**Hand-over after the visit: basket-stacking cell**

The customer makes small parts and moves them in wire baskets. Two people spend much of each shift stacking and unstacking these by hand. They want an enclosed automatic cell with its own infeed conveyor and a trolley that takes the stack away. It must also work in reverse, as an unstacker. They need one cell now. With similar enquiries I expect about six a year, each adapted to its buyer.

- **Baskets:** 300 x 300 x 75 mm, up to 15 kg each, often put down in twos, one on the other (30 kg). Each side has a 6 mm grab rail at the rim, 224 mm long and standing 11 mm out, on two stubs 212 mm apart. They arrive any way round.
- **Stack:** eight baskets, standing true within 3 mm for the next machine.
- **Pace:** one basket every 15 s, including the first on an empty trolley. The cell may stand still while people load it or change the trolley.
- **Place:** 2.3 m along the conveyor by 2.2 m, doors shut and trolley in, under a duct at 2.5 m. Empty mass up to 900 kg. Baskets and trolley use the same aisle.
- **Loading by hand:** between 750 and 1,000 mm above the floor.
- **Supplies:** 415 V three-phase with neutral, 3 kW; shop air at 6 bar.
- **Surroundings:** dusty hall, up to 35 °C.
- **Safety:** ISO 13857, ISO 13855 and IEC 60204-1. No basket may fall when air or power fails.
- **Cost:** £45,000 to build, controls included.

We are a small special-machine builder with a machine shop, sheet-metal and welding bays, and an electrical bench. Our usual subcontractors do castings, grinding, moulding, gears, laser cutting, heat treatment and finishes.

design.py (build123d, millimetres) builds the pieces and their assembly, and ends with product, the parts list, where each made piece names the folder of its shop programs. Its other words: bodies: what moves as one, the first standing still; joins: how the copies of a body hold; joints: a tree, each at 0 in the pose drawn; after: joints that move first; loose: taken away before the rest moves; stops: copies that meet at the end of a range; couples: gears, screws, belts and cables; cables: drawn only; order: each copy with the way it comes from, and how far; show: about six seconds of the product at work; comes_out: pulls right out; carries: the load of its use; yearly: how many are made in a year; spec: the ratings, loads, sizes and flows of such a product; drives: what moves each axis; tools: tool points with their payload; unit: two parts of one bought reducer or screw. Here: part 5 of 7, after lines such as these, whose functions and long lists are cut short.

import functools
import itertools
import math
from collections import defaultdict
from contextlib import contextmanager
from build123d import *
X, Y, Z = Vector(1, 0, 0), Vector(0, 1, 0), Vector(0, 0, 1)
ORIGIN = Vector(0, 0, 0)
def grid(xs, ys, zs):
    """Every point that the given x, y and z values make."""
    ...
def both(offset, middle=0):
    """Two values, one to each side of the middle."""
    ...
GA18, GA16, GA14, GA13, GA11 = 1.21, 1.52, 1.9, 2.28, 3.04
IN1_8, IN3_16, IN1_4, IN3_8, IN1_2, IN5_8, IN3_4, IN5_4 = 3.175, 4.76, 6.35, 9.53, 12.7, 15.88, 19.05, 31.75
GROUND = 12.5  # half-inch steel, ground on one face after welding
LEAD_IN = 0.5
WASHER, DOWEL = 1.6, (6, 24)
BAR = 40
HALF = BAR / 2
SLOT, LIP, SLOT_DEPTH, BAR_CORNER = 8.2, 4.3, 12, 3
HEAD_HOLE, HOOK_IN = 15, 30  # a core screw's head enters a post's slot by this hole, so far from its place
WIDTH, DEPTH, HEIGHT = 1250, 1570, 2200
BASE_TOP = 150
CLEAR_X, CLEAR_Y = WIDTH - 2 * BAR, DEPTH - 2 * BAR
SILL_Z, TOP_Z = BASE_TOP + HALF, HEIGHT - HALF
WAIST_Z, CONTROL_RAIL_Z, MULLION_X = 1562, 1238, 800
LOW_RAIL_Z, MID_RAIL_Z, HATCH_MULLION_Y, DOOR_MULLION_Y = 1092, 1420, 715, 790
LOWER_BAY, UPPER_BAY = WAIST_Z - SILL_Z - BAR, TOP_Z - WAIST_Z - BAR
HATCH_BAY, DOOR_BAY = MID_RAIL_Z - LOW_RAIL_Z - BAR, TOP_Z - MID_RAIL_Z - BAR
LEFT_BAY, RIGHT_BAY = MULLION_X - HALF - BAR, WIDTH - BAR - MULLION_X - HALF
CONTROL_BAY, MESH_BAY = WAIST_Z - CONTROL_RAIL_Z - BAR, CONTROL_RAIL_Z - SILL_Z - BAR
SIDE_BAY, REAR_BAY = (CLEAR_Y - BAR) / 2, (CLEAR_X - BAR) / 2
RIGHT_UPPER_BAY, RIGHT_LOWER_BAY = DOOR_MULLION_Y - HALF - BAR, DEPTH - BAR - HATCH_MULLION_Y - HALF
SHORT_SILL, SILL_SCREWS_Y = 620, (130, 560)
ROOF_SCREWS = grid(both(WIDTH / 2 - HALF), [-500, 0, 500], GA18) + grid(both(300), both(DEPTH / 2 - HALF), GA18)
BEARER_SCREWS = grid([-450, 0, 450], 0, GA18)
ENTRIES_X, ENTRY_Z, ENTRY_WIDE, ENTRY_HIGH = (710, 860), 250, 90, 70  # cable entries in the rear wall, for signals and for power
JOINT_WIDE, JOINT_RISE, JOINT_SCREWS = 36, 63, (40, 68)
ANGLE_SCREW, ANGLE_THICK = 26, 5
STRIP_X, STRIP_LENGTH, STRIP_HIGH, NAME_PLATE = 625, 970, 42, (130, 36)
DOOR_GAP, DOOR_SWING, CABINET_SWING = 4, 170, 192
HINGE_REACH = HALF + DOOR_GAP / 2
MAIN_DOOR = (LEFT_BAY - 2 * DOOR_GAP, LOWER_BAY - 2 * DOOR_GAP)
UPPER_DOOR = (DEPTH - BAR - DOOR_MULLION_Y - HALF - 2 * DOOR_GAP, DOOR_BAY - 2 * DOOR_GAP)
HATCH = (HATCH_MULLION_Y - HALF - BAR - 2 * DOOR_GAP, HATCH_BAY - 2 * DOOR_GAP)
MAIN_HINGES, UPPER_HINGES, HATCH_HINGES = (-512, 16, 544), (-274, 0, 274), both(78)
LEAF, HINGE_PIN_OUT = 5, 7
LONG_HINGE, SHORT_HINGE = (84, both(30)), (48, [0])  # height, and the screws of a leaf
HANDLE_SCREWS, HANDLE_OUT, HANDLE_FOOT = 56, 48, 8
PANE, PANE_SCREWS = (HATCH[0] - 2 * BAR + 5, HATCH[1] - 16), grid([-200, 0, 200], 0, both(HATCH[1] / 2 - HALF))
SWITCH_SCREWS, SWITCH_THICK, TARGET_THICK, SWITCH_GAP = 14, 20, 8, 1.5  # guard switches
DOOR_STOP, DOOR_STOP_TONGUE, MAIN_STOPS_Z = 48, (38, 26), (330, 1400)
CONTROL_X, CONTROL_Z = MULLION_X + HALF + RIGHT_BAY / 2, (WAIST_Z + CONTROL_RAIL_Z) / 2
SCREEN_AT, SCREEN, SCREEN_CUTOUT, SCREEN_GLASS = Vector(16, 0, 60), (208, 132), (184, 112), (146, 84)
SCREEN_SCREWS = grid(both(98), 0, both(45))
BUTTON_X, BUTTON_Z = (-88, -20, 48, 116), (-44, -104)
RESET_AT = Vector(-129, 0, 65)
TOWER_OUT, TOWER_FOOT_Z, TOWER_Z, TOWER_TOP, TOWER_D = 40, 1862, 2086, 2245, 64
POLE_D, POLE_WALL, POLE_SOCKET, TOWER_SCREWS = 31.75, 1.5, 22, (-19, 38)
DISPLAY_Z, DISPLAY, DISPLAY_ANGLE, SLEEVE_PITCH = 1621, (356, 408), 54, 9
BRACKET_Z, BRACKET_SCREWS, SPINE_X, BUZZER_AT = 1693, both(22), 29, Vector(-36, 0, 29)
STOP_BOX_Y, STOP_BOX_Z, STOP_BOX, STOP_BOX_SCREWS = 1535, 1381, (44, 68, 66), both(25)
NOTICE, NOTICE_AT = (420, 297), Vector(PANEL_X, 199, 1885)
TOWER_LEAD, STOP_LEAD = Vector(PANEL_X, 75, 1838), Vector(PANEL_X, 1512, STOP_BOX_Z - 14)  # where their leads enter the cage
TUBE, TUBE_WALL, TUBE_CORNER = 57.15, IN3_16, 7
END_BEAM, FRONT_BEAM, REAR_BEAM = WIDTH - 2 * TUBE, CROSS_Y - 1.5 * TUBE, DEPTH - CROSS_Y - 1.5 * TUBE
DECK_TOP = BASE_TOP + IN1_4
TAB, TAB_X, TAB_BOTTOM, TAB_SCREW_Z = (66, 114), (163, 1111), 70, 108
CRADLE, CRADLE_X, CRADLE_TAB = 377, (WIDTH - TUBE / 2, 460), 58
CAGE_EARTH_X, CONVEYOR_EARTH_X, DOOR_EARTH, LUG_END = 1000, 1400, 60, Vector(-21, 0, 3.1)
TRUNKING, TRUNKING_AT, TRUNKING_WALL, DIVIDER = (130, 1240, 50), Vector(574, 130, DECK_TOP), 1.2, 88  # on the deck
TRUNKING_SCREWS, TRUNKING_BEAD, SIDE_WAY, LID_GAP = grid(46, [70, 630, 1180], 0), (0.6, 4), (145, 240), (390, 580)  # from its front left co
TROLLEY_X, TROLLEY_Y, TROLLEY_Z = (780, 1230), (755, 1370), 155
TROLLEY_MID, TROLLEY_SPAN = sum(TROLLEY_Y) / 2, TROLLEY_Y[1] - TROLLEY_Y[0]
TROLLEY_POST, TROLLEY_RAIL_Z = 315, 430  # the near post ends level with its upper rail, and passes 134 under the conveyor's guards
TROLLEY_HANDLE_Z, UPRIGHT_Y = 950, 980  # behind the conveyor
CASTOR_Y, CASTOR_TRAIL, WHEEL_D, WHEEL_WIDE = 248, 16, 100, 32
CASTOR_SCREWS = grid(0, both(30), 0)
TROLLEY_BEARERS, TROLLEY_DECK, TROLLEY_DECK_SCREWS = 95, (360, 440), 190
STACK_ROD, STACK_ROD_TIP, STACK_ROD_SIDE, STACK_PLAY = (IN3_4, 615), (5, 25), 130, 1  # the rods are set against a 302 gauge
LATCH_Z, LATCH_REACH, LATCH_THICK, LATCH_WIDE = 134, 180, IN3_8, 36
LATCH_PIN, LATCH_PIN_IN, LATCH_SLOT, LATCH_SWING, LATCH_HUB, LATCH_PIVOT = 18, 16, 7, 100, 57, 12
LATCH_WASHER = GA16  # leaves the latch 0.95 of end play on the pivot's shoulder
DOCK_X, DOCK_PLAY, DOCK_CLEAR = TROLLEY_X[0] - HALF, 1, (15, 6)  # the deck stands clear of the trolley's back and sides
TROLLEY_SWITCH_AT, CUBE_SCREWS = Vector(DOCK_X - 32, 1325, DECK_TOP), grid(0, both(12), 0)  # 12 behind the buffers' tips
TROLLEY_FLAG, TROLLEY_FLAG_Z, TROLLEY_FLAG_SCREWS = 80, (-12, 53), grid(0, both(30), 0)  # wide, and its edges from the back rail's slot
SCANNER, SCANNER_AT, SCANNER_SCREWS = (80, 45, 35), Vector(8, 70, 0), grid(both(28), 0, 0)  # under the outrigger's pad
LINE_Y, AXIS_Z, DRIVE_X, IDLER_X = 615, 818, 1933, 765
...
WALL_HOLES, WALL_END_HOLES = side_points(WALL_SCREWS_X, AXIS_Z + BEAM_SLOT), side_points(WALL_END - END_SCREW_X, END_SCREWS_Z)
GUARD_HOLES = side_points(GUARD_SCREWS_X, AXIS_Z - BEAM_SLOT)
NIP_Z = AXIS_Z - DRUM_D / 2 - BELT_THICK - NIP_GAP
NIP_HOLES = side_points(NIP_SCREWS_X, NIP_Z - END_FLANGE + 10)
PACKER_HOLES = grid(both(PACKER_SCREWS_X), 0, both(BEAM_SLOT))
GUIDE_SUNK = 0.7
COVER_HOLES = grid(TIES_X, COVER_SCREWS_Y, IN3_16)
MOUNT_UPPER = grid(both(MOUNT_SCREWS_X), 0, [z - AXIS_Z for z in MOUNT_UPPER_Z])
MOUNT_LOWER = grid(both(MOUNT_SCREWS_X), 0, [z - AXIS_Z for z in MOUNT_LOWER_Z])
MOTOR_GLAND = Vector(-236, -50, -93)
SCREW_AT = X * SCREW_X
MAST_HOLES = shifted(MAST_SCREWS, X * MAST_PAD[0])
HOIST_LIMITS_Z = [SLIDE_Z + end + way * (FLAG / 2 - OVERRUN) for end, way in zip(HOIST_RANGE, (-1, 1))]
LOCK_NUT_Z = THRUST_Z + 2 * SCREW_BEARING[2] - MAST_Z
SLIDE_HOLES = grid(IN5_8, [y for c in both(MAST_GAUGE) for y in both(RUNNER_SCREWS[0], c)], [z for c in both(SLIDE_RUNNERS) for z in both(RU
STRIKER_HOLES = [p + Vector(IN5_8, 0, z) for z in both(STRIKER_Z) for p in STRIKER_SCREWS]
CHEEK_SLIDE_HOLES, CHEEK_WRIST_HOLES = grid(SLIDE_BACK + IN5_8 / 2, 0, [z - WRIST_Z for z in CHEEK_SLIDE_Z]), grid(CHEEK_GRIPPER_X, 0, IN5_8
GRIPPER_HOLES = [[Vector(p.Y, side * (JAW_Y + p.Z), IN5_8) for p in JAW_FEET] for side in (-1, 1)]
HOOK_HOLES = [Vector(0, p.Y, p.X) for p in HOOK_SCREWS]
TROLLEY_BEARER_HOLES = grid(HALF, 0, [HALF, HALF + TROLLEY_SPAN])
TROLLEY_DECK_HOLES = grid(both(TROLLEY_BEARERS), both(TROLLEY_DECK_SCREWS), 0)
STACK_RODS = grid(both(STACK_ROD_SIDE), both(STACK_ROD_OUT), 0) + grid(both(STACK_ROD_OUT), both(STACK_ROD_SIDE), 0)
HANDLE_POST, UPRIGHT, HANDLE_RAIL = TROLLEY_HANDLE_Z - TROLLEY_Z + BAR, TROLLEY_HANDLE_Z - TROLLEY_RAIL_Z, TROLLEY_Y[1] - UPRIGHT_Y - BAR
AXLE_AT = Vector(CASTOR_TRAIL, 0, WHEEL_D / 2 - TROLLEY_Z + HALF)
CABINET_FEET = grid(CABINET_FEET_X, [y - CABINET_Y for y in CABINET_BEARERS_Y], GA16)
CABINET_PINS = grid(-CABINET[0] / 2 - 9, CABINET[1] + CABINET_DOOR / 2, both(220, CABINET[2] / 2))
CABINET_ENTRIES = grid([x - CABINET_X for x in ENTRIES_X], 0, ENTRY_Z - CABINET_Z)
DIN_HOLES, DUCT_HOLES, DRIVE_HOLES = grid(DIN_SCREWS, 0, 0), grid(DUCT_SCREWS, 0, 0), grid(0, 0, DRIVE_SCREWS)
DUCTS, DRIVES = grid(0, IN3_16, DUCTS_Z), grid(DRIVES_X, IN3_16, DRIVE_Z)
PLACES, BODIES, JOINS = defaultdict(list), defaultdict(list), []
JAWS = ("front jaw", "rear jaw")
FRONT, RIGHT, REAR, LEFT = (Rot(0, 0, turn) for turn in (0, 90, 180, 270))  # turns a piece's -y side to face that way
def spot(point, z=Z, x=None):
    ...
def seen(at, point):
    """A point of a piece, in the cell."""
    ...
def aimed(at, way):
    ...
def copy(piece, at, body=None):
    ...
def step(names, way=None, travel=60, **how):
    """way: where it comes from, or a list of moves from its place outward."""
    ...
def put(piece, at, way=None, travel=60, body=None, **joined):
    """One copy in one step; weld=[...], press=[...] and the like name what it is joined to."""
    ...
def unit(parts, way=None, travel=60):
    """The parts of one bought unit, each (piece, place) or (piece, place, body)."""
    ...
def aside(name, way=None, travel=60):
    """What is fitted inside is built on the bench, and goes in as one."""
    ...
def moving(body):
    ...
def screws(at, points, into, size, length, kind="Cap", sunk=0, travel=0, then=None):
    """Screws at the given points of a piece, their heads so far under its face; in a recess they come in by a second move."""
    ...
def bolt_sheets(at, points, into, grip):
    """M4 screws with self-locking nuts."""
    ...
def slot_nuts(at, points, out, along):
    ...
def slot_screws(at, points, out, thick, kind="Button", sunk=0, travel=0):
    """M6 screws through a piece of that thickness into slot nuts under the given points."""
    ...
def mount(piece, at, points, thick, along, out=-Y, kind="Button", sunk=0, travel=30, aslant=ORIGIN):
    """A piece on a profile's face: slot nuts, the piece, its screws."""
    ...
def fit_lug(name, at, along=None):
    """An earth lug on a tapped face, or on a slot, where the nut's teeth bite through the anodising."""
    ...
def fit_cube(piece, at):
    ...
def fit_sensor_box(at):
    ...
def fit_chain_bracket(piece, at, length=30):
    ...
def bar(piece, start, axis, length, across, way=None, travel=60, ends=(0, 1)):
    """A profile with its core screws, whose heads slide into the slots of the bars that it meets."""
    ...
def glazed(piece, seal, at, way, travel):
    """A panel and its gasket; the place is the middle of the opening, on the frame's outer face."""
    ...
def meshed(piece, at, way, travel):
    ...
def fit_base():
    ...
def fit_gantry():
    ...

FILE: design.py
def fit_mast():
    """Welded, then ground on its rail seats, its back and both its ends."""
    foot, top = Pos(MAST_X, LINE_Y, MAST_Z + GROUND), Pos(MAST_X, LINE_Y, MAST_TOP - GROUND)
    back = Pos(MAST_X, LINE_Y, GANTRY_Z)
    with aside("mast", X):
        pad, tubes = put("Mast pad", back), []
        for piece, y in zip(("Front mast tube", "Rear mast tube"), both(MAST_GAUGE)):
            tubes.append(put(piece, foot * Pos(MAST_TUBE_X, y, 0), Y * math.copysign(1, y), 30, weld=[pad]))
            put("Rail seat", foot * spot((MAST_DEEP - SEAT[0], y, 0), -Y, X), X, 30, weld=tubes[-1:])
        for at in (foot * Rot(180, 0, 0), top):
            end = put("Mast end", at, aimed(at, Z), 30, weld=tubes)
            for point in MAST_END_DOWELS:
                put("Dowel", at * Pos(point + Z * LEAD_IN), aimed(at, Z), 30, press=[end])
    screws(back, MAST_HOLES, -X, 8, 30)
    put("Mast grommet", Pos(MAST_X + MAST_TUBE_X - MAST_TUBE[0] / 2, LINE_Y - MAST_GAUGE, LIMIT_LEADS_Z), -X, 15)
    for z in HOIST_LIMITS_Z:
        fit_cube("Cube sensor", spot((MAST_X + MAST_TUBE_X, LINE_Y - MAST_GAUGE - MAST_TUBE[1] / 2, z), -Y, X))
    for y in both(MAST_GAUGE):
        at = foot * Pos(MAST_DEEP, y, 0)
        put("Rail", at, X)
        screws(at, grid(RAIL_HIGH, 0, RAIL_HOLES), -X, 5, 20, sunk=RAIL_HIGH - RAIL_SEAT)
        for z in both(SLIDE_RUNNERS, SLIDE_Z - MAST_Z - GROUND):
            put("Runner block", at * Pos(0, 0, z), Z, MAST_LENGTH - z + RUNNER[2], body="slide")
    at = back * Pos(0, HOIST_CHAIN_Y, HOIST_CHAIN_Z[0] - GANTRY_Z)
    put("Chain spacer", at, X, 30)
    fit_chain_bracket("Hoist chain bracket", at * Pos(IN3_4, 0, 0), 55)


def fit_gripper():
    grip, wrist = Pos(STATION_X, LINE_Y, GRIPPER_Z), Pos(STATION_X, LINE_Y, WRIST_Z)
    with aside("gripper", -Z, 40):
        put("Gripper plate", grip)
        for turn, jaw, holes in zip((LEFT, RIGHT), JAWS, GRIPPER_HOLES):
            side = grip * turn * Pos(0, 0, -JAW["thick"] / 2)
            case, hook = side * spot(X * JAW_Y, X, Z), side * Pos(HOOK_Y, 0, 0)
            unit([("Jaw cylinder", case), ("Jaw ram", case, jaw)], -Z, 30)
            screws(grip, holes, -Z, 6, 25)
            with moving(jaw):
                put("Hook", hook, aimed(turn, X), 30)
                screws(hook, shifted(HOOK_HOLES, X * GA11), -X, 6, 12, "Button")
        fit_eye(grip, IN5_8, 7)
        put("Thin nut", grip * Pos(0, 0, -6), -Z, 10)
        put("Wrist plate", wrist, Z, 50)
        for point in WRIST_SCREWS:
            put("Washer", wrist * Pos(point + Z * IN5_8), Z, 20)
        screws(wrist, shifted(WRIST_SCREWS, Z * (IN5_8 + WASHER)), -Z, 8, 30)


def fit_hoist():
    foot, top = Pos(MAST_X, LINE_Y, MAST_Z), Pos(MAST_X, LINE_Y, MAST_TOP)
    axis = Pos(SCREW_AT)
    with moving("carriage"):
        fit_mast()
        at, bearing = foot * Pos(0, 0, -IN3_4), foot * axis * Pos(0, 0, -SCREW_BEARING[2])
        with aside("foot housing", -Z):
            put("Foot housing", at)
            for point in HOIST_BUFFERS:
                put("Small buffer", foot * Pos(point), Z, 20)
        screws(at, MAST_END_SCREWS, Z, 6, 30)
        nut = Pos(MAST_X + SCREW_X, LINE_Y, SLIDE_Z - NUT_BRACKET[2] / 2)
        with aside("ball screw", Z, MAST_LENGTH + 30), moving("slide"):
            unit([("Ball screw", foot * axis, "screw"), ("Ball nut", nut)])
            put("Nut bracket", nut, Z, 250)
            screws(nut, shifted(NUT_SCREWS, Z * -10), Z, 6, 20)
            inner, _ = unit([("Foot bearing inner ring", bearing, "screw"), ("Foot bearing outer ring", bearing, "carriage")], -Z, 20)
            JOINS.append([inner, "Ball screw-1", "press"])
        with aside("thrust housing", Z, 110):
            put("Thrust housing", top)
            for point in HOIST_BUFFERS:
                put("Small buffer", top * Pos(point) * Rot(180, 0, 0), -Z, 20)
        screws(top, shifted(MAST_END_SCREWS, Z * IN5_4), -Z, 6, 45)
        for z in (THRUST_Z, THRUST_Z + SCREW_BEARING[2]):
            at = Pos(MAST_X + SCREW_X, LINE_Y, z)
            unit([("Thrust inner ring", at, "screw"), ("Thrust outer ring", at)], Z, 70)
        put("Bearing nut", foot * axis * Pos(0, 0, LOCK_NUT_Z), Z, 45, body="screw")
        put("Motor lantern", top * axis * Pos(0, 0, IN5_4), Z, 50)
        at = top * axis * Pos(0, 0, IN5_4 + COUPLING_RISE)
        with moving("screw"):
            coupling = put("Coupling", at, Z, 70, clamp=["Ball screw-1"])
            screws(at, COUPLING_SCREWS[:1], -Y, 5, 16, travel=60)
        servo = Pos(MAST_X + SCREW_X, LINE_Y, SERVO_Z)
        _, rotor = unit([("Hoist stator", servo), ("Hoist rotor", servo, "screw")], Z, 45)
        JOINS.append([coupling, rotor, "clamp"])
        screws(servo, shifted(SERVO_750_SCREWS, Z * 10), -Z, 6, 100)
        with moving("screw"):
            screws(at, COUPLING_SCREWS[1:], -Y, 5, 16, travel=60)
    with moving("slide"):
        at = Pos(MAST_X + SLIDE_X, LINE_Y, SLIDE_Z)
        with aside("slide plate", X):
            put("Slide plate", at)
            for z in both(STRIKER_Z):
                put("Striker", at * Pos(0, 0, z), -X, 30)
            screws(at, STRIKER_HOLES, -X, 6, 20, sunk=6.5)
        screws(at, SLIDE_HOLES, -X, 5, 16, sunk=5.5)
        screws(at, shifted(NUT_BRACKET_SCREWS, X * IN5_8), -X, 6, 20, sunk=6.5)
        cheeks = [(side, Pos(STATION_X, LINE_Y + side * SLIDE_WIDE / 2 - IN3_8 * (side < 0), WRIST_Z)) for side in (-1, 1)]
        for side, cheek in cheeks:
            put("Cheek", cheek, Y * side, 12)
            screws(cheek, shifted(CHEEK_SLIDE_HOLES, Y * IN3_8 * (side > 0)), Y * -side, 6, 25)
        fit_gripper()
        for side, cheek in cheeks:
            screws(cheek, shifted(CHEEK_WRIST_HOLES, Y * IN3_8 * (side > 0)), Y * -side, 6, 25)
        at = Pos(MAST_X + SLIDE_X + IN5_8 + IN1_4, LINE_Y, HOIST_CHAIN_Z[1])
        put("Chain arm", at, X, 30)
        screws(at, CHAIN_ARM_SCREWS, -X, 5, 16, "Button")
        fit_chain_bracket("Hoist chain bracket", at * Pos(0, HOIST_CHAIN_Y, 0))


def fit_eye(at, thick, proud=0):
    """A photoelectric sensor and its lock nut, through a wall that lies on the place's z = 0; it looks toward -z."""
    with aside(f"photo eye {len(PLACES['Photo eye']) + 1}", aimed(at, Z), thick + 12):
        put("Photo eye", at * Pos(0, 0, -proud))
        put("Thin nut", at * Pos(0, 0, thick), -aimed(at, Z), thick + 15)


def fit_stand():
    head, cylinder = Pos(STATION + Z * HEAD_Z), Pos(CYLINDER_X, LINE_Y, CYLINDER_Z)
    sill = spot((WIDTH - HALF, BAR, SILL_Z), Y, Z)
    put("Right sill", sill, Z)
    screws(sill, grid(HALF, 0, [y - BAR for y in SILL_SCREWS_Y]), -X, 6, 35, "Button", SLOT_DEPTH)
    with aside("lift stand", Z, 40):
        sole = put("Sole plate", Pos(STATION + Z * DECK_TOP))
        pedestal = put("Pedestal", Pos(CYLINDER_X, LINE_Y, SOLE_TOP), Z, weld=[sole])
        put("Pedestal cap", Pos(CYLINDER_X, LINE_Y, PEDESTAL_TOP), Z, weld=[pedestal])
        columns = [put("Stand column", Pos(x, COLUMN_Y, SOLE_TOP), Z, weld=[sole]) for x in COLUMNS_X]
        plate = put("Head plate", head, Z, weld=columns)
        for x, column in zip(COLUMNS_X, columns):
            put("Stand rib", Pos(x, COLUMN_Y + COLUMN[1] / 2, HEAD_Z), Y - Z, 20, weld=[column, plate])
        post_x = BRACE_END - BRACE / 2
        low = put("Brace bottom rail", Pos(COLUMN_FACE, BRACE_Y, BRACE_FOOT - BRACE / 2), X, weld=[columns[1]])
        upright = put("Brace post", Pos(post_x, BRACE_Y, OUTRIGGER_Z - OUTRIGGER / 2), X, weld=[low])
        high = put("Brace top rail", Pos(COLUMN_FACE, BRACE_Y, BRACE_TOP - BRACE / 2), Z, weld=[columns[1], upright])
        for z, turn, rail in ((BRACE_FOOT, 0, low), (BRACE_TOP - BRACE, 180, high)):
            put("Brace gusset", Pos(BRACE_END - BRACE, BRACE_Y - 9, z) * Rot(turn, 0, 0), -Y, 30, weld=[upright, rail])
        arm = put("Outrigger", Pos(COLUMN_FACE, OUTRIGGER_Y, OUTRIGGER_Z), -Y, 70, weld=[columns[1], upright])
        put("Outrigger cap", Pos(OUTRIGGER_END, OUTRIGGER_Y, OUTRIGGER_Z), X, weld=[arm])
        pad = put("Outrigger pad", Pos(SUPPORT_X, OUTRIGGER_Y, PAD_Z), Z, weld=[arm])
        foot = Pos(SUPPORT_X, OUTRIGGER_Y, PAD_Z + IN3_8)
        support = put("Support post", foot, Z, weld=[pad])
        put("Post head", Pos(SUPPORT_X, OUTRIGGER_Y, POST_HEAD_Z), Z, weld=[support])
        for turn in (FRONT, REAR):
            put("Support gusset", foot * turn * Pos(0, OUTRIGGER / 2, 0), aimed(turn, Y) + Z, 20, weld=[support, pad])
    screws(Pos(0, 0, SOLE_TOP), SOLE_BOLTS, -Z, 12, 40, travel=100)
    at = Pos(Vector(SUPPORT_X, OUTRIGGER_Y, PAD_Z) + SCANNER_AT)
    put("Scanner", at, -Z, 30)
    screws(at, shifted(SCANNER_SCREWS, Z * IN3_8), -Z, 5, 20)
    flange = cylinder * Pos(0, 0, -IN5_8)
    with aside("lift cylinder", X, 320):
        put("Cylinder flange", flange)
        unit([("Lift cylinder", cylinder), ("Lift piston", cylinder, "lift")], Z)
        screws(flange, CYLINDER_SCREWS, Z, 10, 20, sunk=10.5)
    for pair in (FLANGE_SCREWS[::2], FLANGE_SCREWS[1::2]):
        screws(cylinder, pair, -Z, 10, 30, then=X * 700)
    for point in GUIDES:
        at = head * Pos(point + Z * GROUND)
        put("Guide bush", at, Z, BUSH_LENGTH + 5)
        screws(at, shifted(BUSH_SCREWS, Z * BUSH_FLANGE[1]), -Z, 5, 20)  # tightened once the rods have centred it
    with moving("lift"):
        table = Pos(STATION + Z * TABLE_Z)
        for piece, z in (("Floating joint", LIFT_ROD_TOP + LOCKED), ("Push rod", TABLE_Z - CYLINDER_Z - PUSH_ROD)):
            put("Rod nut", cylinder * Pos(0, 0, z - ROD_NUT), Z)
            put(piece, cylinder * Pos(0, 0, z), Z)
        with aside("lift table", Z, GUIDE_LENGTH):
            put("Lift table", table)
            for point in GUIDES:
                put("Guide rod", table * Pos(point), -Z)
                put("Washer", table * Pos(point + Z * (IN3_4 - SPIGOT_SEAT)), Z, 20)
            screws(table, shifted(GUIDES, Z * IN3_4), -Z, 8, 20, sunk=SPIGOT_SEAT - WASHER)
        screws(table, [CYLINDER_AT + Z * IN3_4], -Z, 12, 25, sunk=12.5)
    at = Pos(STOPPER_X, LINE_Y, HEAD_TOP)
    unit([("Stopper cylinder", at), ("Stopper ram", at, "stopper")], Z)
    screws(at, shifted(STOPPER_FEET, Z * -GROUND), Z, 8, 25)
    with moving("stopper"):
        at = at * Pos(0, 0, STOPPER_FACE)
        with aside("stopper block", Z):
            stop = put("Stopper block", at)
            put("Stopper pad", at * Pos(STOPPER_BLOCK[0] / 2, 0, STOPPER_BLOCK[2]), X, 20, glue=[stop])
        screws(at, shifted(STOPPER_SCREWS, Z * STOPPER_BLOCK[2]), -Z, 6, 60, sunk=6.5)

def fit_conveyor():
    beams = [Pos(BEAM_X, y, AXIS_Z) for y in both(FRAME_HALF - HALF, LINE_Y)]
    sides = [(-1, LINE_Y - FRAME_HALF - GA11), (1, LINE_Y + FRAME_HALF)]
    packer = Pos(MOUNT_X, LINE_Y - FRAME_HALF - GA11, AXIS_Z)

    def bearing_plate(x, side):
        at = spot((x, LINE_Y + side * FRAME_HALF, AXIS_Z), Z * (-side if x == DRIVE_X else side), X if x == DRIVE_X else -X)
        faces = shifted(BEARING_PLATE_SCREWS, Y * IN3_4)
        slot_nuts(at, faces, -Y, X)
        with aside(f"bearing plate {len(PLACES['Bearing plate']) + 1}", Y * side, 150):
            plate = put("Bearing plate", at)
            if (x, side) == (DRIVE_X, -1):
                put("Torque pin", at * spot((-TORQUE_PIN, -6, 0), -Y), -Y, 25, press=[plate])
        slot_screws(at, faces, -Y, IN3_4, "Cap", 6.5)

    with aside("conveyor", Z, 200):
        put("Conveyor beam", beams[0])
        for x, z in itertools.product(TIES_X, both(BEAM_SLOT, AXIS_Z)):
            bar("Conveyor tie", (x, LINE_Y - FRAME_HALF + BAR, z), Y, 2 * (FRAME_HALF - BAR), X, X, BEAM_X + BEAM_LENGTH - x + BAR)
        put("Conveyor beam", beams[1], -X, BEAM_X + BEAM_LENGTH - TIES_X[0] + BAR)
        for turn in (FRONT, REAR):
            at = Pos(BEAM_X + BEAM_LENGTH / 2, LINE_Y, AXIS_Z + BEAM_HIGH / 2) * turn * Pos(0, HALF - FRAME_HALF, 0)
            mount("Bed strip", at, shifted(BED_HOLES, Z * -IN3_16), IN3_16, X, Z, "Countersunk")
        for x, piece, body in ((DRIVE_X, "Drive shaft", "drive drum"), (IDLER_X, "Idler shaft", "idler drum")):
            bearing_plate(x, 1)
            at = Pos(x, LINE_Y, AXIS_Z)
            with aside(body, -Y, 400), moving(body):
                shaft = put(piece, at)
                for side in (-1, 1):
                    put("Drum key", at * Pos(0, side * BELT_Y, DRUM_BORE / 2 - DRUM_KEY[3]), Z, 20)
                    put("Drum", at * spot(Y * side * SHAFT_SHOULDER, Y * side, Z), Y * side, GEAR_SHAFT_END - SHAFT_SHOULDER + 10)
                    bearing = at * spot(Y * side * FRAME_HALF, Y * side)
                    inner, _ = unit([("Drum bearing inner ring", bearing), ("Drum bearing outer ring", bearing, "frame")], Y * side, GEAR_SHAFT_END - FRAME_HALF + 10)
                    JOINS.append([inner, shaft, "press"])
        for y in both(BELT_Y, LINE_Y):
            step([copy("Conveyor belt", Pos(IDLER_X, y, AXIS_Z))], in_place="wound")  # laid round the drums open, then spliced
        bearing_plate(DRIVE_X, -1)
        bearing_plate(IDLER_X, -1)
        for side, turn in ((-1, 0), (1, 180)):
            at = Pos(TAKE_UP_X, LINE_Y + side * FRAME_HALF, AXIS_Z) * Rot(turn, 0, 0)
            mount("Take up block", at, TAKE_UP_SCREWS, TAKE_UP[1], X, kind="Cap")
            with aside(f"jack screw {side:+}", X, JACK_SCREW):
                put("Jack screw", at * spot((IDLER_X + PLATE_TAIL + JACK_SCREW - TAKE_UP_X, JACK_AT.Y, 0), X, Z))
                put("Lock nut", at * spot(JACK_AT, X), -X, JACK_SCREW)
        slot_nuts(packer, shifted(PACKER_HOLES, Y * GA11), -Y, X)
        for (side, y), name in zip(sides, ("Front", "Rear")):
            at, face = Pos(DRIVE_X, y, AXIS_Z), Y * GA11 * (side < 0)
            mount(f"{name} wall", at, shifted(WALL_HOLES, face), GA11, X, Y * side)
            mount(f"{name} guard", at, shifted(GUARD_HOLES, face), GA11, X, Y * side)
        mount("Cover plate", Pos(DRIVE_X, LINE_Y, AXIS_Z + BEAM_HIGH / 2), shifted(COVER_HOLES, (-DRIVE_X, 0, -IN3_16)), IN3_16, Y, Z, "Countersunk")
        for x, turn in itertools.product(SIDE_GUIDES_X, (FRONT, REAR)):
            at = Pos(x, LINE_Y, SIDE_GUIDE_Z) * turn * Pos(0, -FRAME_HALF, 0)
            put("Guide strip", at, aimed(at, Y), 30)
            screws(at, SIDE_GUIDE_SCREWS, -Y, 3, 16, "Countersunk", GUIDE_SUNK)
        put("Nip guard", Pos(DRIVE_X, LINE_Y, AXIS_Z), -Z, NIP_Z - GUARD_BOTTOM + 10)
        for side, y in sides:
            bolt_sheets(Pos(DRIVE_X, y, AXIS_Z), shifted(NIP_HOLES, Y * GA11 * (side > 0)), Y * -side, GA11 + GA14)
        at = Pos(CLIP_AT[0], sides[0][1], CLIP_AT[1])
        put("Wall clip", at, -Y, 20)
        screws(at, [-Y], Y, 4, 6, "Button")
        fit_lug("conveyor", spot((CONVEYOR_EARTH_X, LINE_Y + FRAME_HALF, AXIS_Z - BEAM_SLOT), Y, X), X)
        put("Packer", packer, -Y)
        screws(packer, shifted(PACKER_HOLES, Y * -IN5_8), Y, 6, 20, sunk=6.5)
        end = Pos(WALL_END, LINE_Y, END_WALL_BOTTOM)
        with aside("end wall", X):
            end_wall = put("End wall", end)
            put("End lip", Pos(WALL_END, LINE_Y, WALL_TOP), Z, weld=[end_wall])
        for side, y in sides:
            bolt_sheets(Pos(DRIVE_X, y, AXIS_Z), shifted(WALL_END_HOLES, Y * GA11 * (side > 0)), Y * -side, GA11 + GA14)
        put("Nose cover", Pos(WALL_END, LINE_Y, NOSE_TOP), X, 100)
        bolt_sheets(Pos(WALL_END + GA16, LINE_Y, 0), NOSE_SCREWS, -X, GA16 + GA14)
        for x, side, z in [(STATION_EYE_X, -1, z) for z in EYES_Z] + [(ENTRY_EYE_X, 1, EYES_Z[0])]:
            fit_eye(spot((x, LINE_Y + side * FRAME_HALF, z), Y * side), GA11)
        ties = [(side, Pos(STATION_X, LINE_Y + side * FRAME_HALF - IN1_4 * (side < 0), HEAD_Z)) for side in (-1, 1)]
        for side, at in ties:
            mount("Tie plate", at, shifted(TIE_UPPER, Y * IN1_4 * (side < 0)), IN1_4, X, Y * side)
    for side, at in ties:
        screws(at, shifted(TIE_LOWER, Y * IN1_4 * (side > 0)), Y * -side, 6, 16)
    at = packer * Pos(0, -IN5_8, 0)
    put("Mounting plate", at, -Y)
    screws(at, shifted(MOUNT_UPPER, Y * -IN3_4), Y, 8, 25, sunk=8.5)
    screws(at, shifted(MOUNT_LOWER[2:], Y * -IN3_4), Y, 8, 25, sunk=8.5)

    motor, hub = Pos(DRIVE_X, MOTOR_Y, AXIS_Z), spot((DRIVE_X, LINE_Y - GEAR_HUB_END, AXIS_Z), -Y)
    put("Gear key", Pos(DRIVE_X, LINE_Y - GEAR_KEY_Y, AXIS_Z + GEAR_SHAFT_D / 2 - GEAR_KEY[3]), Z, 20, body="drive drum")
    with aside("gearmotor", -Y, 120):
        case, _ = unit([("Gearmotor", motor), ("Gearmotor output", motor, "drive drum")])
        put("Rating plate", motor, -Y, 20, glue=[case])
        put("Motor gland", motor * Pos(MOTOR_GLAND), -Y, 30)
        at = motor * Pos(0, GEAR_MOUNT, 0)
        with aside("torque arm", Y, 20):
            arm = put("Torque arm", at)
            put("Torque bush", at * spot((-TORQUE_PIN, 0, 0), Y), Y, 20, press=[arm])
        screws(at, TORQUE_SCREWS, -Y, 6, 16, "Button")
    with moving("drive drum"):
        put("Shaft washer", hub, -Y, 20)
        screws(hub, [Z * IN3_16], -Z, 6, 45)


def fit_plain_wall(side, length, bay, lower, at):
    """Left and rear walls: three rails, a mullion and three panels; the place is the wall's middle, on the floor."""
    way, across = aimed(at, X), Z
    start = lambda z: seen(at, Vector(-length / 2, HALF, z))
    bar("Plain mullion", seen(at, Vector(0, HALF, SILL_Z + HALF)), Z, LOWER_BAY, way)
    for z in (SILL_Z, WAIST_Z):
        bar(f"{side} rail", start(z), way, length, across, way, length / 2 + BAR)
    for piece, sign in zip(lower, (-1, 1)):
        glazed(piece, f"{side} lower gasket", at * Pos(sign * (bay + BAR) / 2, 0, (SILL_Z + WAIST_Z) / 2), way * sign, bay + BAR)
    glazed(f"{side} upper panel", f"{side} upper gasket", at * Pos(0, 0, (WAIST_Z + TOP_Z) / 2), Z, 20)
    bar(f"{side} rail", start(TOP_Z), way, length, across, Z, 20)


def fit_tab(at, on_sill=True):
    upper, lower = [Z * (SILL_Z - TAB_BOTTOM)], [Vector(0, -IN3_8, TAB_SCREW_Z - TAB_BOTTOM)]
    if on_sill:
        mount("Tab", at, upper, IN3_8, X, kind="Countersunk")
    else:
        put("Tab", at, aimed(at, -Y), 30)
    screws(at, lower, Y, 6, 16, "Countersunk")


def fit_control_plate():
    at = Pos(CONTROL_X, HALF - SLOT / 2, CONTROL_Z)
    upper, lower = (grid(BUTTON_X, 0, z) for z in BUTTON_Z)
    operators = [("Selector", upper[0]), ("Green button", upper[1]), ("Red button", upper[2]), ("Amber lamp", upper[3]),
                 ("Selector", lower[0]), ("Green button", lower[1]), ("Violet lamp", lower[2]), ("Stop collar", lower[3]), ("Reset button", RESET_AT)]
    with aside("control plate", Z, CONTROL_BAY + BAR):
        put("Control plate", at)
        put("Control gasket", at, Y, 20)
        screen = at * Pos(SCREEN_AT)
        unit([("Touchscreen", screen), ("Screen glass", screen)], -Y, 45)
        screws(screen, shifted(SCREEN_SCREWS, Y * GA13), -Y, 3, 8)
        for piece, point in operators:
            if piece == "Selector":
                put("Legend plate", at * Pos(point), -Y, 20)
            unit([(piece, at * Pos(point))] + [("Stop mushroom", at * Pos(point - Y * 14))] * (piece == "Stop collar"), -Y, 55)
            put("Ring nut", at * Pos(point + Y * GA13), Y, 50)


SWITCHES = {  # on the inside of a frame bar, with the door toward the place's -x
    "main door": Pos(MULLION_X, BAR, CONTROL_RAIL_Z - 50),
    "upper door": Pos(WIDTH - BAR, DOOR_MULLION_Y, (MID_RAIL_Z + TOP_Z) / 2) * RIGHT * Rot(0, 180, 0),
    "hatch": Pos(WIDTH - BAR, BAR + DOOR_GAP + HALF, LOW_RAIL_Z) * RIGHT * Rot(0, 90, 0),
}
DOOR_STOPS = {  # placed like the switches
    "main door": [Pos(MULLION_X, BAR, z) for z in MAIN_STOPS_Z],
    "upper door": [SWITCHES["upper door"] * Pos(0, 0, -100)],
    "hatch": [Pos(WIDTH - BAR, BAR + 2 + DOOR_STOP / 2, MID_RAIL_Z) * RIGHT * Rot(0, -90, 0)],
}


def fit_switch(door, **way):
    mount("Guard switch", SWITCHES[door], grid(0, 0, both(SWITCH_SCREWS)), SWITCH_THICK, Z, Y, "Cap", **way)


def fit_door_stops(door):
    for at in DOOR_STOPS[door]:
        mount("Door stop", at, grid(0, 0, both(SWITCH_SCREWS)), IN3_16, Z, Y)


def fit_cage():
    """Each wall is built on the bench. It goes sideways against its posts, is let down 30 onto its screws' heads, and gets its tabs at once."""
    off_post = SLOT_DEPTH + 3
    with aside("left wall", -X, 80):
        fit_plain_wall("Left", CLEAR_Y, SIDE_BAY, ("Left lower panel", "Left lower panel"), Pos(0, DEPTH / 2, 0) * LEFT)
        for y, turn, side in ((HALF, FRONT, -1), (DEPTH - HALF, LEFT, 1)):
            put("Left post", Pos(HALF, y, BASE_TOP) * turn, [Z * -HOOK_IN, Y * side * BAR])
    for y in (TUBE + FRONT_BEAM / 2, DEPTH - TUBE - REAR_BEAM / 2):
        fit_tab(Pos(0, y, TAB_BOTTOM) * LEFT)
    with aside("rear wall", [Z * HOOK_IN, X * off_post, Y * 2 * BAR]):
        fit_plain_wall("Rear", CLEAR_X, REAR_BAY, ("Cable entry panel", "Rear lower panel"), Pos(WIDTH / 2, DEPTH, 0) * REAR)
    for x in TAB_X:
        fit_tab(Pos(WIDTH - x, DEPTH, TAB_BOTTOM) * REAR)
    for x in ENTRIES_X:
        put("Entry grommet", Pos(x, DEPTH - HALF + SLOT / 2, ENTRY_Z) * REAR, Y, 15)
    with aside("front wall", [Z * HOOK_IN, X * off_post, Y * -2 * BAR]):
        bar("Front mullion", (MULLION_X, HALF, SILL_Z + HALF), Z, LOWER_BAY, X)
        bar("Front rail", (BAR, HALF, SILL_Z), X, CLEAR_X, Z, -X, RIGHT_BAY + 2 * BAR)
        meshed("Front mesh", Pos(CONTROL_X, 0, (SILL_Z + CONTROL_RAIL_Z) / 2), X, RIGHT_BAY + BAR)
        bar("Control rail", (MULLION_X + HALF, HALF, CONTROL_RAIL_Z), X, RIGHT_BAY, Z, Z, CONTROL_BAY + 2 * BAR)
        fit_control_plate()
        bar("Front rail", (BAR, HALF, WAIST_Z), X, CLEAR_X, Z, -X, RIGHT_BAY + 2 * BAR)
        tee = Pos(MULLION_X, 0, WAIST_Z)
        bar("Upper mullion", (MULLION_X, HALF, WAIST_Z + HALF), Z, UPPER_BAY, X, Z, ends=[1])
        slot_nuts(tee, TEE_JOINT_SCREWS[2:], -Y, Z)
        mount("Tee joint plate", tee, TEE_JOINT_SCREWS[:2], GA11, X)
        slot_screws(tee, TEE_JOINT_SCREWS[2:], -Y, GA11)
        bar("Front rail", (BAR, HALF, TOP_Z), X, CLEAR_X, Z, -X, RIGHT_BAY + 2 * BAR)
        glazed("Front left panel", "Front left gasket", Pos(BAR + LEFT_BAY / 2, 0, (WAIST_Z + TOP_Z) / 2), -X, LEFT_BAY + BAR)
        glazed("Front right panel", "Front right gasket", Pos(CONTROL_X, 0, (WAIST_Z + TOP_Z) / 2), X, RIGHT_BAY + BAR)
        fit_switch("main door")
        fit_door_stops("main door")
    for x in TAB_X:
        fit_tab(Pos(x, 0, TAB_BOTTOM))
    fit_tab(Pos(WIDTH, DEPTH + CRADLE_TAB, TAB_BOTTOM) * RIGHT, on_sill=False)

    x = WIDTH - HALF
    with aside("right wall", [Z * HOOK_IN, X * (WALL_END + 100 - WIDTH)]):
        bar("Right mid rail", (x, BAR, MID_RAIL_Z), Y, CLEAR_Y, Z)
        bar("Hatch mullion", (x, HATCH_MULLION_Y, LOW_RAIL_Z + HALF), Z, HATCH_BAY, Y, -Y, HATCH_MULLION_Y)
        bar("Door mullion", (x, DOOR_MULLION_Y, MID_RAIL_Z + HALF), Z, DOOR_BAY, Y, -Y, DOOR_MULLION_Y)
        bar("Right low rail", (x, BAR, LOW_RAIL_Z), Y, CLEAR_Y, Z, Y, HATCH_MULLION_Y)
        bar("Right top rail", (x, BAR, TOP_Z), Y, CLEAR_Y, Z, Y, DOOR_MULLION_Y)
        glazed("Right upper panel", "Right upper gasket", Pos(WIDTH, BAR + RIGHT_UPPER_BAY / 2, (MID_RAIL_Z + TOP_Z) / 2) * RIGHT, -Y, RIGHT_UPPER_BAY + BAR)
        glazed("Right lower panel", "Right lower gasket", Pos(WIDTH, DEPTH - BAR - RIGHT_LOWER_BAY / 2, (LOW_RAIL_Z + MID_RAIL_Z) / 2) * RIGHT, Y, RIGHT_LOWER_BAY + BAR)
        fit_switch("upper door")
        for lead in (TOWER_LEAD, STOP_LEAD):
            put("Lead grommet", Pos(lead) * RIGHT, X, 15)
        for door in ("upper door", "hatch"):
            fit_door_stops(door)
        for piece, y, side in (("Front right post", HALF, -1), ("Rear right post", DEPTH - HALF, 1)):
            put(piece, Pos(x, y, BASE_TOP), [Z * HOOK_IN, Y * side * BAR])
    at = Pos(x, DEPTH - BAR, LOW_RAIL_Z - HALF)
    for out, along in ((-Y, Z), (-Z, Y)):
        slot_nuts(at, [along * -ANGLE_SCREW], out, along)
    put("Angle bracket", at, -Y - Z, 30)
    for out, along in ((-Y, Z), (-Z, Y)):
        slot_screws(at, [along * -ANGLE_SCREW], out, ANGLE_THICK, travel=60)
    fit_switch("hatch", aslant=Y, travel=120)
    fit_lug("cage", spot((CAGE_EARTH_X, DEPTH - BAR, SILL_Z), -Y, X), X)
    for x, turn in ((HALF, FRONT), (WIDTH - HALF, REAR)):
        at, out = Pos(x, -GA11 / 2, WAIST_Z) * turn, aimed(turn, -Y)
        holes = shifted(CORNER_JOINT_SCREWS, out * -GA11 / 2)
        slot_nuts(at, holes[2:], out, Z)
        mount("Corner joint plate", at, holes[:2], GA11, X, out)
        slot_screws(at, holes[2:], out, GA11)
    for y in (HATCH_MULLION_Y + 20, DEPTH - HALF - JOINT_SCREWS[0]):
        at = Pos(WIDTH, y, MID_RAIL_Z) * RIGHT
        slot_nuts(at, FLAT_JOINT_SCREWS[1:], -Y, X if y < DOOR_MULLION_Y else Z)
        mount("Flat joint plate", at, FLAT_JOINT_SCREWS[:1], GA11, X)
        slot_screws(at, FLAT_JOINT_SCREWS[1:], -Y, GA11)
    strip = mount("Header strip", Pos(STRIP_X, 0, TOP_Z), STRIP_SCREWS, GA16, X)
    put("Name plate", Pos(STRIP_X + STRIP_LENGTH / 2 - 20, -GA16, TOP_Z - 1), -Y, 20, glue=[strip])


def fit_roof():
    roof = Pos(WIDTH / 2, DEPTH / 2, HEIGHT)
    edges, middle = shifted(ROOF_SCREWS, Z * -GA18), shifted(BEARER_SCREWS, Z * -GA18)
    slot_nuts(roof, edges[:6], Z, Y)
    slot_nuts(roof, edges[6:], Z, X)
    with aside("roof", Z):
        put("Roof bearer", spot((BAR + DOOR_GAP, DEPTH / 2, TOP_Z), X, Z))
        mount("Roof", roof, middle, GA18, X, Z)
        put("Air coupler", Pos(AIR_INLET + Z * GA18), Z, 30)
        put("Thin nut", Pos(AIR_INLET - Z * 6), -Z, 20)
    slot_screws(roof, edges, Z, GA18)


def fit_door(body, name, size, hinge_line, levels, leaves, hinge, infill, hand):
    """hinge_line: the middle of the hinge gap, on the cage's face; hand: 1 if the door lies to its right, seen from outside."""
    wide, high = size
    middle = hinge_line * Pos(hand * (DOOR_GAP + wide) / 2, 0, 0)
    way, stiles = aimed(middle, X), both(wide / 2 - HALF)
    rails = [HALF - high / 2, 0, high / 2 - HALF] if len(infill) == 2 else both(high / 2 - HALF)
    with moving(body):
        with aside(body, aimed(middle, -Y), 80):
            put(f"{name} stile", spot(seen(middle, Vector(stiles[0], HALF, -high / 2)), Z, way))
            for number, z in enumerate(rails):
                if number:
                    piece, at = infill[number - 1], middle * Pos(0, 0, (z + rails[number - 1]) / 2)
                    glazed(*piece, at, way, 20) if len(piece) == 2 else meshed(*piece, at, way + Z, 20)
                bar(f"{name} rail", seen(middle, Vector(stiles[0] + HALF, HALF, z)), way, wide - 2 * BAR, Z, Z, high / 2 - z + BAR)
            put(f"{name} stile", spot(seen(middle, Vector(stiles[1], HALF, -high / 2)), Z, way), Z, high + 10)
            mount("Handle", middle * Pos(hand * stiles[1], 0, 0), grid(0, 0, both(HANDLE_SCREWS)), HANDLE_FOOT, Z, kind="Cap")
            mount("Guard target", SWITCHES[body] * Pos(-BAR - DOOR_GAP, 0, 0), [ORIGIN], TARGET_THICK, X if body == "hatch" else Z, Y, "Countersunk")
            fit_lug(body, middle * spot((-hand * stiles[1], BAR, rails[-1]), Y, Z), X)
            if body == "hatch":
                mount("Hatch pane", middle * Pos(0, BAR, 0), PANE_SCREWS, IN1_8, X, Y)
    fit_lug(f"over the {body}", middle * spot((hand * (DOOR_EARTH - stiles[1]), BAR, rails[-1] + BAR + DOOR_GAP), Y, Z), Y)
    for z in levels:
        at = hinge_line * Pos(0, 0, z) * Rot(0, 0 if hand > 0 else 180, 0)
        holes = [(grid(side * HINGE_REACH, 0, hinge[1]), owner) for side, owner in ((-1, "frame"), (1, body))]
        for points, owner in holes:
            with moving(owner):
                slot_nuts(at, points, -Y, Z)
        unit([(leaves + " frame leaf", at), (leaves + " door leaf", at, body)], aimed(at, -Y), 30)
        for points, owner in holes:
            with moving(owner):
                slot_screws(at, points, -Y, LEAF)
    return dict(at=tuple(seen(hinge_line, Y * -HINGE_PIN_OUT)), axis=(0, 0, -hand), range=(0, DOOR_SWING))


def fit_doors():
    main = Pos(BAR + DOOR_GAP / 2, 0, (SILL_Z + WAIST_Z) / 2)
    upper = Pos(WIDTH, DEPTH - BAR - DOOR_GAP / 2, (MID_RAIL_Z + TOP_Z) / 2) * RIGHT
    hatch = Pos(WIDTH, HATCH_MULLION_Y - HALF - DOOR_GAP / 2, (LOW_RAIL_Z + MID_RAIL_Z) / 2) * RIGHT
    hinges = {
        "main door": fit_door("main door", "Main door", MAIN_DOOR, main, MAIN_HINGES, "Hinge", LONG_HINGE, [["Main door mesh"]] * 2, 1),
        "upper door": fit_door("upper door", "Upper door", UPPER_DOOR, upper, UPPER_HINGES, "Black hinge", SHORT_HINGE, [["Upper door panel", "Upper door gasket"]], -1),
        "hatch": fit_door("hatch", "Hatch", HATCH, hatch, HATCH_HINGES, "Hinge", LONG_HINGE, [["Hatch mesh"]], -1),
    }
    return hinges


def fit_signals():
    put("Notice pocket", Pos(NOTICE_AT) * RIGHT, X, 30, glue=["Right upper panel-1"])
    at = Pos(WIDTH, HALF, TOWER_FOOT_Z) * RIGHT
    mount("Tower bracket", at, grid(0, 0, TOWER_SCREWS), HANDLE_FOOT, Z, kind="Cap", travel=80)
    put("Tower pole", Pos(WIDTH + TOWER_OUT, HALF, TOWER_FOOT_Z), Z, 40)
    screws(at, [Vector(POLE_D / 2 + 8, -TOWER_OUT, POLE_SOCKET / 2)], -X, 6, 8, "Set")
    light = Pos(WIDTH + TOWER_OUT, HALF, TOWER_Z)
    unit([("Tower base", light), ("Tower lens", light * Pos(0, 0, TOWER_BASE))], Z, 45)
    screws(light, [Vector(0, POLE_D / 2 + 12, POLE_SOCKET / 2)], -Y, 6, 12, "Set")
    at = Pos(WIDTH - HALF, 0, BRACKET_Z)
    mount("Display bracket", at, grid(0, 0, BRACKET_SCREWS), IN3_16, Z)
    put("Buzzer", at * Pos(BUZZER_AT - Y * IN3_16), -Y, 20)
    screws(at, [BUZZER_AT - Y * (IN3_16 + 20)], Y, 4, 25, "Button")
    spine = Pos(WIDTH - HALF + SPINE_X, 0, DISPLAY_Z)
    pocket = spine * Pos(8, 3, 0) * Rot(0, 0, DISPLAY_ANGLE)
    unit([(piece, spine) for piece in ("Display spine", "Green sleeve", "Yellow sleeve", "Violet sleeve")] + [("Sleeve pocket", pocket)], X, 60)
    screws(spine, shifted(SPINE_SCREWS, Y * -IN3_16), Y, 4, 16, "Button")
    at = Pos(WIDTH, STOP_BOX_Y, STOP_BOX_Z - 14) * RIGHT
    slot_nuts(at, STOP_BOX_HOLES, -Y, Z)
    unit([("Stop box", at), ("Stop box lid", at), ("Stop box mushroom", at * Pos(-6, -STOP_BOX[0], 0))], X, 30)
    slot_screws(at, STOP_BOX_HOLES, -Y, STOP_BOX[0], "Cap", STOP_BOX[0] - HANDLE_FOOT)


def fit_air():
    head = Pos(GANTRY_X, TRESTLES_Y[0], TRESTLE_TOP + IN1_2)
    for piece, x, holes in (("Valve manifold", MANIFOLD_X, MANIFOLD_SCREWS), ("Air unit", AIR_UNIT_X, AIR_UNIT_SCREWS)):
        put(piece, head * Pos(x, 0, 0), Z)
        screws(head * Pos(x, 0, 8), holes, -Z, 6, 20)
    at = head * Pos(0, -TRESTLE_HALF, -IN1_2 / 2)
    with aside("service plate", -Y, 30):
        put("Service plate", at)
        fit_sensor_box(at * spot(SERVICE_BOX_AT, Y, X))
    screws(at, shifted(SERVICE_SCREWS, Y * -GA11), Y, 6, 12, "Button")


MODULE_ROWS = (("Breaker", "Breaker", "Breaker", "Contactor", "Contactor"), ("Power supply", "Safety relay", "Plc", "Io module"), ("Branch protector", "Terminal strip"))


def fit_cabinet():
    shell = Pos(CABINET_X, CABINET_Y, CABINET_Z)
    plate = shell * Pos(BACKPLATE_AT)
    put("Cabinet", shell, Z)
    for foot in CABINET_FEET:
        put("Bonded seal", shell * Pos(foot), Z, 30)
    screws(shell, shifted(CABINET_FEET, Z * BONDED_SEAL), -Z, 6, 10, "Button", travel=30)
    for piece, point in zip(("Cable entry", "Power entry"), CABINET_ENTRIES):
        put(piece, shell * Pos(point), -Y, 15)
    fit_lug("cabinet", shell * Pos(CABINET_EARTH) * REAR)
    inlet = shell * Pos(INLET_AT - X * INLET_GAP)
    put("Inlet gasket", shell * Pos(INLET_AT), -X, 10)
    put("Mains inlet", inlet, -X, 40)
    screws(inlet * Pos(-6, 0, 0), INLET_SCREWS, X, 4, 12, "Button")
    with aside("backplate", Y, CABINET[1]):
        put("Backplate", plate)
        for point, row in zip(DIN_RAILS, MODULE_ROWS):
            rail = put("Din rail", plate * Pos(point), Y, 20)
            screws(plate * Pos(point + Y), DIN_HOLES, -Y, 4, 6, "Button")
            outward = math.copysign(1, point.X)
            x = -outward * (DIN_LENGTH / 2 - 8)
            for piece in row[::int(outward)]:
                wide = MODULES[piece][0]
                put(piece, plate * Pos(point + X * (x + outward * wide / 2)), Y, 20, snap=[rail])
                x += outward * (wide + 1)
        for piece, places, holes, thick, length in (["Wiring duct"] * 2, DUCTS, DUCT_HOLES, 2, 6), (["Inverter", "Transfer drive", "Hoist drive"], DRIVES, DRIVE_HOLES, 4, 8):
            for name, point in zip(piece, places):
                put(name, plate * Pos(point), Y, 180)
                screws(plate * Pos(point + Y * thick), holes, -Y, 4, length, "Button")
        put("Earth bar", plate * Pos(EARTH_BAR_AT), Y, 120)
        screws(plate * Pos(EARTH_BAR_AT + Y * 4), EARTH_BAR_SCREWS, -Y, 4, 8, "Button")
    screws(plate, BACKPLATE_SCREWS, -Y, 6, 12, "Button")
    put("Isolator", shell * Pos(ISOLATOR_AT), X, 30)
    put("Isolator handle", shell * Pos(ISOLATOR_AT), -X, 30)
    screws(shell * Pos(ISOLATOR_AT - X * 6), ISOLATOR_SCREWS, X, 4, 16, "Button")
    with aside("cabinet door", Z, 25), moving("cabinet door"):
        put("Cabinet door", shell)
        fit_lug("cabinet door", shell * spot(CABINET_DOOR_EARTH, -Y, Z))
    return dict(at=tuple(seen(shell, CABINET_PINS[0])), axis=(0, 0, 1), range=(0, CABINET_SWING), lifts_off=True)


CASTORS = grid(TROLLEY_X, both(CASTOR_Y, TROLLEY_MID), TROLLEY_Z - HALF)
TROLLEY_TOP = TROLLEY_Z + HALF + BAR + IN3_8

def fit_trolley():
    (back, front), near = TROLLEY_X, TROLLEY_Y[0]
    with aside("trolley", X, 520), moving("trolley"):
        put("Trolley back rail", spot((back, near - HALF, TROLLEY_Z), Y, X))
        for y, side, post_piece in zip(TROLLEY_Y, (-1, 1), ("Trolley post", "Trolley handle post")):
            bar("Trolley side rail", (back + HALF, y, TROLLEY_Z), X, front - back - BAR, Z, Y * side, 2 * BAR)
            put(post_piece, Pos(front, y, TROLLEY_Z - HALF), Z, BAR + 10)
        bar("Trolley end rail", (front, near + HALF, TROLLEY_Z), Y, TROLLEY_SPAN - BAR, Z, Z, HANDLE_POST + 10)
        with aside("trolley rail and upright", Z, UPRIGHT + BAR + 10):
            bar("Trolley end rail", (front, near + HALF, TROLLEY_RAIL_Z), Y, TROLLEY_SPAN - BAR, Z)
            bar("Trolley upright", (front, UPRIGHT_Y, TROLLEY_RAIL_Z + HALF), Z, UPRIGHT, Y, -Y, UPRIGHT_Y - near + BAR, ends=[0])
        bar("Trolley handle", (front, UPRIGHT_Y + HALF, TROLLEY_HANDLE_Z), Y, HANDLE_RAIL, Z, Z, BAR + 10)
        mount("Trolley flag", Pos(DOCK_X, TROLLEY_SWITCH_AT.Y, TROLLEY_Z) * REAR, TROLLEY_FLAG_SCREWS, GA14, Y, X)
        for x in both(TROLLEY_BEARERS, STATION_X):
            at = spot((x, near - HALF, TROLLEY_Z + BAR), Y, Z)
            mount("Trolley bearer", at, shifted(TROLLEY_BEARER_HOLES, X * -BAR), BAR, Y, X, sunk=SLOT_DEPTH)
        at = Pos(STATION_X, TROLLEY_MID, TROLLEY_TOP - IN3_8)
        slot_nuts(at, TROLLEY_DECK_HOLES, Z, Y)
        with aside("trolley deck", Z, 30):
            under = put("Trolley deck", at)
            for point in STACK_RODS:
                put("Stack rod", at * Pos(point + Z * IN3_8), Z, 30)
                screws(at, [point], Z, 10, 30)
                put("Locating pin", at * Pos(point + Z * (IN3_8 + STACK_ROD[1])), Z, 15)
        slot_screws(at, TROLLEY_DECK_HOLES, Z, IN3_8)
        for number, point in enumerate(CASTORS):
            at, wheel, castor = Pos(point), f"castor wheel {number + 1}", "Braked castor" if point.X == front else "Castor"
            slot_nuts(at, CASTOR_SCREWS, -Z, Y)
            unit([(f"{castor} fork", at), (f"{castor} wheel", at * Pos(AXLE_AT), wheel), (f"{castor} tyre", at * Pos(AXLE_AT), wheel)], -Z, 30)
            slot_screws(at, CASTOR_SCREWS, -Z, 4)
        for rise in range(0, STACKED * BASKET_HIGH, BASKET_HIGH):
            under = put("Basket", Pos(STATION_X, TROLLEY_MID, TROLLEY_TOP + rise), Z, STACK_ROD[1] + STACK_ROD_TIP[1] - rise + 10, rests=[under])
    pivot = spot((WIDTH, DEPTH - TUBE / 2, LATCH_Z), X, Y)
    put("Latch pin", pivot * Pos(-LATCH_PIN, 0, -LATCH_PIN_IN), X, 20, press=["Latch block-1"])
    put("Latch washer", pivot, X, 20)
    put("Trolley latch", Pos(pivot.position + X * LATCH_WASHER), X, 20, body="latch")
    put("Latch pivot", pivot, X, 35)


def fit_baskets():
    put("Basket", Pos(STATION + Z * BELT_TOP), [Z * 100, X * 1200], body="basket")
    with moving("baskets"):
        lower = put("Basket", Pos(PAIR_X, LINE_Y, BELT_TOP), Z, 120)
        put("Basket", Pos(PAIR_X, LINE_Y, BELT_TOP + BASKET_HIGH), Z, 40, rests=[lower])


fit_base()
fit_gantry()
fit_air()
fit_stand()
fit_conveyor()
fit_hoist()
fit_cage()
DOORS = fit_doors()
fit_roof()
fit_signals()
DOORS["cabinet door"] = fit_cabinet()
fit_trolley()
fit_baskets()


#
# Rails
#   415 V, three phases and neutral, 16 A: inlet, main switch, C10 breaker, two safety contactors in series, all with four poles; it feeds the inverter.
#   230 V, 10 A: behind the same contactors and a second breaker, one phase and the neutral for each servo drive.
#   230 V, 1.3 A: the third phase and the neutral, from the main switch through a breaker of its own, for the power supply.
#   24 V, 10 A: power supply, then the protector's channels: PLC 2 A, safety relay 2 A, valves 1 A, each brake 1 A, sensor boxes 1 A,
#   eyes, switches and scanner 1 A, screen, lamps and buzzer 2 A.
#   Air, 6 bar: roof coupler, service unit with dump valve, manifold.
# Loads
#   Conveyor motor, 1.1 A: inverter (1.5 A), 4 x 1.5 mm2 in the 18 mm conduit.
#   Transfer servo, 8.4 A peak, and its brake: transfer drive and its brake output, 4 x 1 + 2 x 0.5 mm2; its encoder: the same drive, 6 mm screened cable.
#   Hoist servo, 14.4 A peak, and its brake: hoist drive and its brake output, 4 x 1.5 + 2 x 0.5 mm2; its encoder: the same drive, 6 mm screened cable.
#   Dump valve: a safety output of the safety relay. Three valves: outputs of the PLC's module, whose supply the safety relay switches.
#   Tower light, buzzer and lamps: PLC outputs.
#   Reed switches of the lift and the stopper, and the transfer's two limit sensors: the frame's sensor box, its trunk, PLC inputs.
#   Reed switches of each jaw, the gripper's eye and the hoist's two limit sensors: the carriage's sensor box, its trunk, PLC inputs.
#   Three conveyor eyes, the pressure switch, the buttons and the selectors: PLC inputs. Touchscreen: 24 V from the strip, Ethernet from the PLC's port.
#   About 120 cores land on the strip's 144 ways.
# Stop circuit
#   Both emergency stops, the three guard switches, the trolley's switch and the scanner lie in two channels on the safety relay. It dumps the air,
#   cuts the valves' supply and has the three drives brake, which takes the transfer 15 mm; after 0.2 s both spring brakes close, the torque
#   is taken off and both contactors open. The reset button starts it again.
#   The right face is open under its low rail. The scanner's field covers the floor before it, 1600 x 0.3 s + 1200 - 0.4 x 180 = 1610 mm
#   out from the baskets' path (ISO 13855): baskets are loaded and the trolley is changed with the cell at rest.
# Earth
#   A lead of 4 mm2 joins the inlet's earth pin to the earth bar. From there leads go to the cabinet, its door, the base, the cage, the conveyor,
#   the three drives and the strip's earth blocks, which earth the power supply. Each motor's cable has an earth core.
# Cycle
#   The station's two eyes tell a pair from a single basket. The upper one of a pair is picked with the lift down; a single one is lifted first,
#   since the hooks can't open between the walls. The belts hold the next pair back meanwhile.
# Fixed runs are tied to the frame every 300 mm; the ties are left off

CABLES = []
BEND = 3.5  # diameters
POWER, SIGNAL, SENSOR, CONTROL, EARTH, AIR = "#e07818 rubber", "#6c6e70 rubber", "black rubber", "#1c3c8c rubber", "#9ab428 rubber", "#2a6fd0 plastic"
to = dict


def route(start, *moves):
    """Corners from a start; each move names the coordinates that change."""
    corners = [Vector(start)]
    for move in moves:
        corners.append(Vector([move.get(axis, value) for axis, value in zip("xyz", corners[-1])]))
    return corners


def lead(d, finish, *runs):
    """A cable along routes with rounded corners: the frame's, (body, route) or (body, route, radius); between two bodies it hangs free."""
    through = []
    for body, corners, *radius in [run if isinstance(run, tuple) else ("frame", run) for run in runs]:
        ways = [(b - a).normalized() for a, b in zip(corners, corners[1:])]
        points = [(corners[0], ways[0])]
        for corner, before, after in zip(corners[1:], ways, ways[1:]):
            reach = (radius or [BEND * d])[0] * math.tan(math.radians(before.get_angle(after)) / 2)
            points += [(corner - before * reach, before), (corner + after * reach, after)]
        for point, way in points + [(corners[-1], ways[-1])]:
            if not through or math.dist(through[-1][1], point) > 0.1:
                through.append((body, tuple(point), tuple(way)))
    CABLES.append({"d": d, "finish": finish, "through": through})


def on(piece, point=ORIGIN, number=1):
    return seen(PLACES[piece][number - 1], point)


SIGNAL_LEADS = {  # their diameters, in the order of the entry's ways
    "valves": 8, "air unit": 6, "main door": 5, "screen": 7, "ethernet": 6, "buttons": 10, "tower": 6, "hatch": 5, "sensors": 8, "scanner": 7, "station eye": 4, "tier eye": 4,
    "entry eye": 4, "trolley": 5, "transfer encoder": 6, "hoist encoder": 6, "carriage sensors": 8, "upper door": 5, "rear stop": 6,
}
POWER_LEADS = {"conveyor": 18, "transfer power": 9, "hoist power": 9, "conveyor earth": 4, "base earth": 4, "cage earth": 4}
LEADS = {**SIGNAL_LEADS, **POWER_LEADS}
ENTRY_WAYS = {**dict(zip(SIGNAL_LEADS, grid(range(-30, 31, 15), 0, range(-21, 22, 14)))), **dict(zip(POWER_LEADS, [X * -20] + grid(8, 0, both(14)) + grid(28, 0, (-18, 0, 18))))}
DEVICES = {"conveyor": "Inverter", "transfer power": "Transfer drive", "hoist power": "Hoist drive", "transfer encoder": "Transfer drive", "hoist encoder": "Hoist drive", "ethernet": "Plc"}
LAYERS = (  # in the trunking, from its floor up and from the left
    ("valves", "air unit", "main door", "screen", "ethernet", "buttons", "tower", "hatch"),
    ("sensors", "scanner", "station eye", "tier eye", "entry eye"),
    ("lift down", "lift up", "stopper down", "stopper up", "lift switches", "stopper switches"),
)
LANES = {name: (TRUNKING_AT.X + 8 + 10.5 * way, DECK_TOP + 11 + 12 * layer) for layer, names in enumerate(LAYERS) for way, name in enumerate(names)}
LANES.update({"conveyor earth": (TRUNKING_AT.X + DIVIDER + 8, DECK_TOP + 5), "conveyor": (TRUNKING_AT.X + DIVIDER + 27, DECK_TOP + 12)})
LANE_END, OVER_LID, STAND_X = TRUNKING_AT.Y + TRUNKING[1] + 40, 255, HEAD_X[0] - 7
RISER_Y, PITCHES = 1755, 12


def entry(name):
    return Vector(ENTRIES_X[name in POWER_LEADS], 0, ENTRY_Z) + ENTRY_WAYS[name]


def indoors(name):
    """From a cable entry: power to a drive's underside, data to a device's front, earths to the bar, and the rest to the terminal strip."""
    number = list(LEADS).index(name)
    if name in DEVICES:
        device = on(DEVICES[name])
        if name in POWER_LEADS:
            return [to(y=RISER_Y - 60 + 14 * (number % 3)), to(x=device.X, y=RISER_Y - 10, z=device.Z - 140), to(z=device.Z - DRIVE_SCREWS[1] + 10)]
        return [to(y=RISER_Y + 50 + PITCHES * (number % 4)), to(x=device.X, z=device.Z + 20), to(y=device.Y + {**MODULES, **DRIVE_CASES}[DEVICES[name]][-1])]
    piece, x = ("Earth bar", 12 * (number - 18)) if name in POWER_LEADS else ("Terminal strip", 13 * (number - 9))
    front = on(piece, Vector(x, MODULES[piece][2], 0))
    return [to(y=front.Y + 45), to(x=front.X, z=front.Z), to(y=front.Y)]


def homeward(name):
    return [to(x=entry(name).X, y=DEPTH - BAR - 25, z=entry(name).Z), *indoors(name)]


def laid(name, *moves):
    """Into its lane of the trunking by the given moves, then along it to the cabinet."""
    return [*moves, to(y=LANE_END), *homeward(name)]


def through_gap(name, y):
    """Down through the gap between the trunking's lids."""
    x, z = LANES[name]
    return laid(name, to(x=x, y=y), to(z=z))


def down_front_trestle(name, way):
    """From behind its head, down the back of its column, and through the trunking's side into a lane."""
    x, z = LANES[name]
    return [to(z=TRESTLE_TOP - 40), to(x=GANTRY_X - 40 + 10 * way, y=TRESTLES_Y[0] + 58, z=1050), to(z=330), to(y=TRUNKING_AT.Y + SIDE_WAY[0] + 10 + 10 * way, z=z), to(x=x)]


def down_rear_trestle(name):
    """From the beam's back, down the trestle's front: power on its column, signals 100 away on its web."""
    power, way = name in POWER_LEADS, list(LEADS).index(name) % 3
    x, z = (GANTRY_X + 30, 420) if power else (GANTRY_X - 80, 260)
    return [to(y=TRESTLES_Y[1] - 100 - PITCHES * way), to(z=TRESTLE_TOP - 40), to(x=x - PITCHES * way, y=TRESTLES_Y[1] - 60, z=1050), to(z=z - PITCHES * way), to(x=entry(name).X - 100), *homeward(name)]


def chain_ends(piece, point):
    """Where a way meets the chain's side of its fixed and of its moving bracket."""
    return [on(piece, point - Z * CHAIN_BRACKET[2] / 2, number) for number in (1, 2)]


def transfer_bow(point):
    fixed, driven = chain_ends("Transfer chain bracket", point)
    bow = driven.Y + TRANSFER_RANGE[0] - 20
    return ("frame", route(fixed, to(y=bow - CHAIN_R), to(z=driven.Z), to(y=bow)), CHAIN_R)
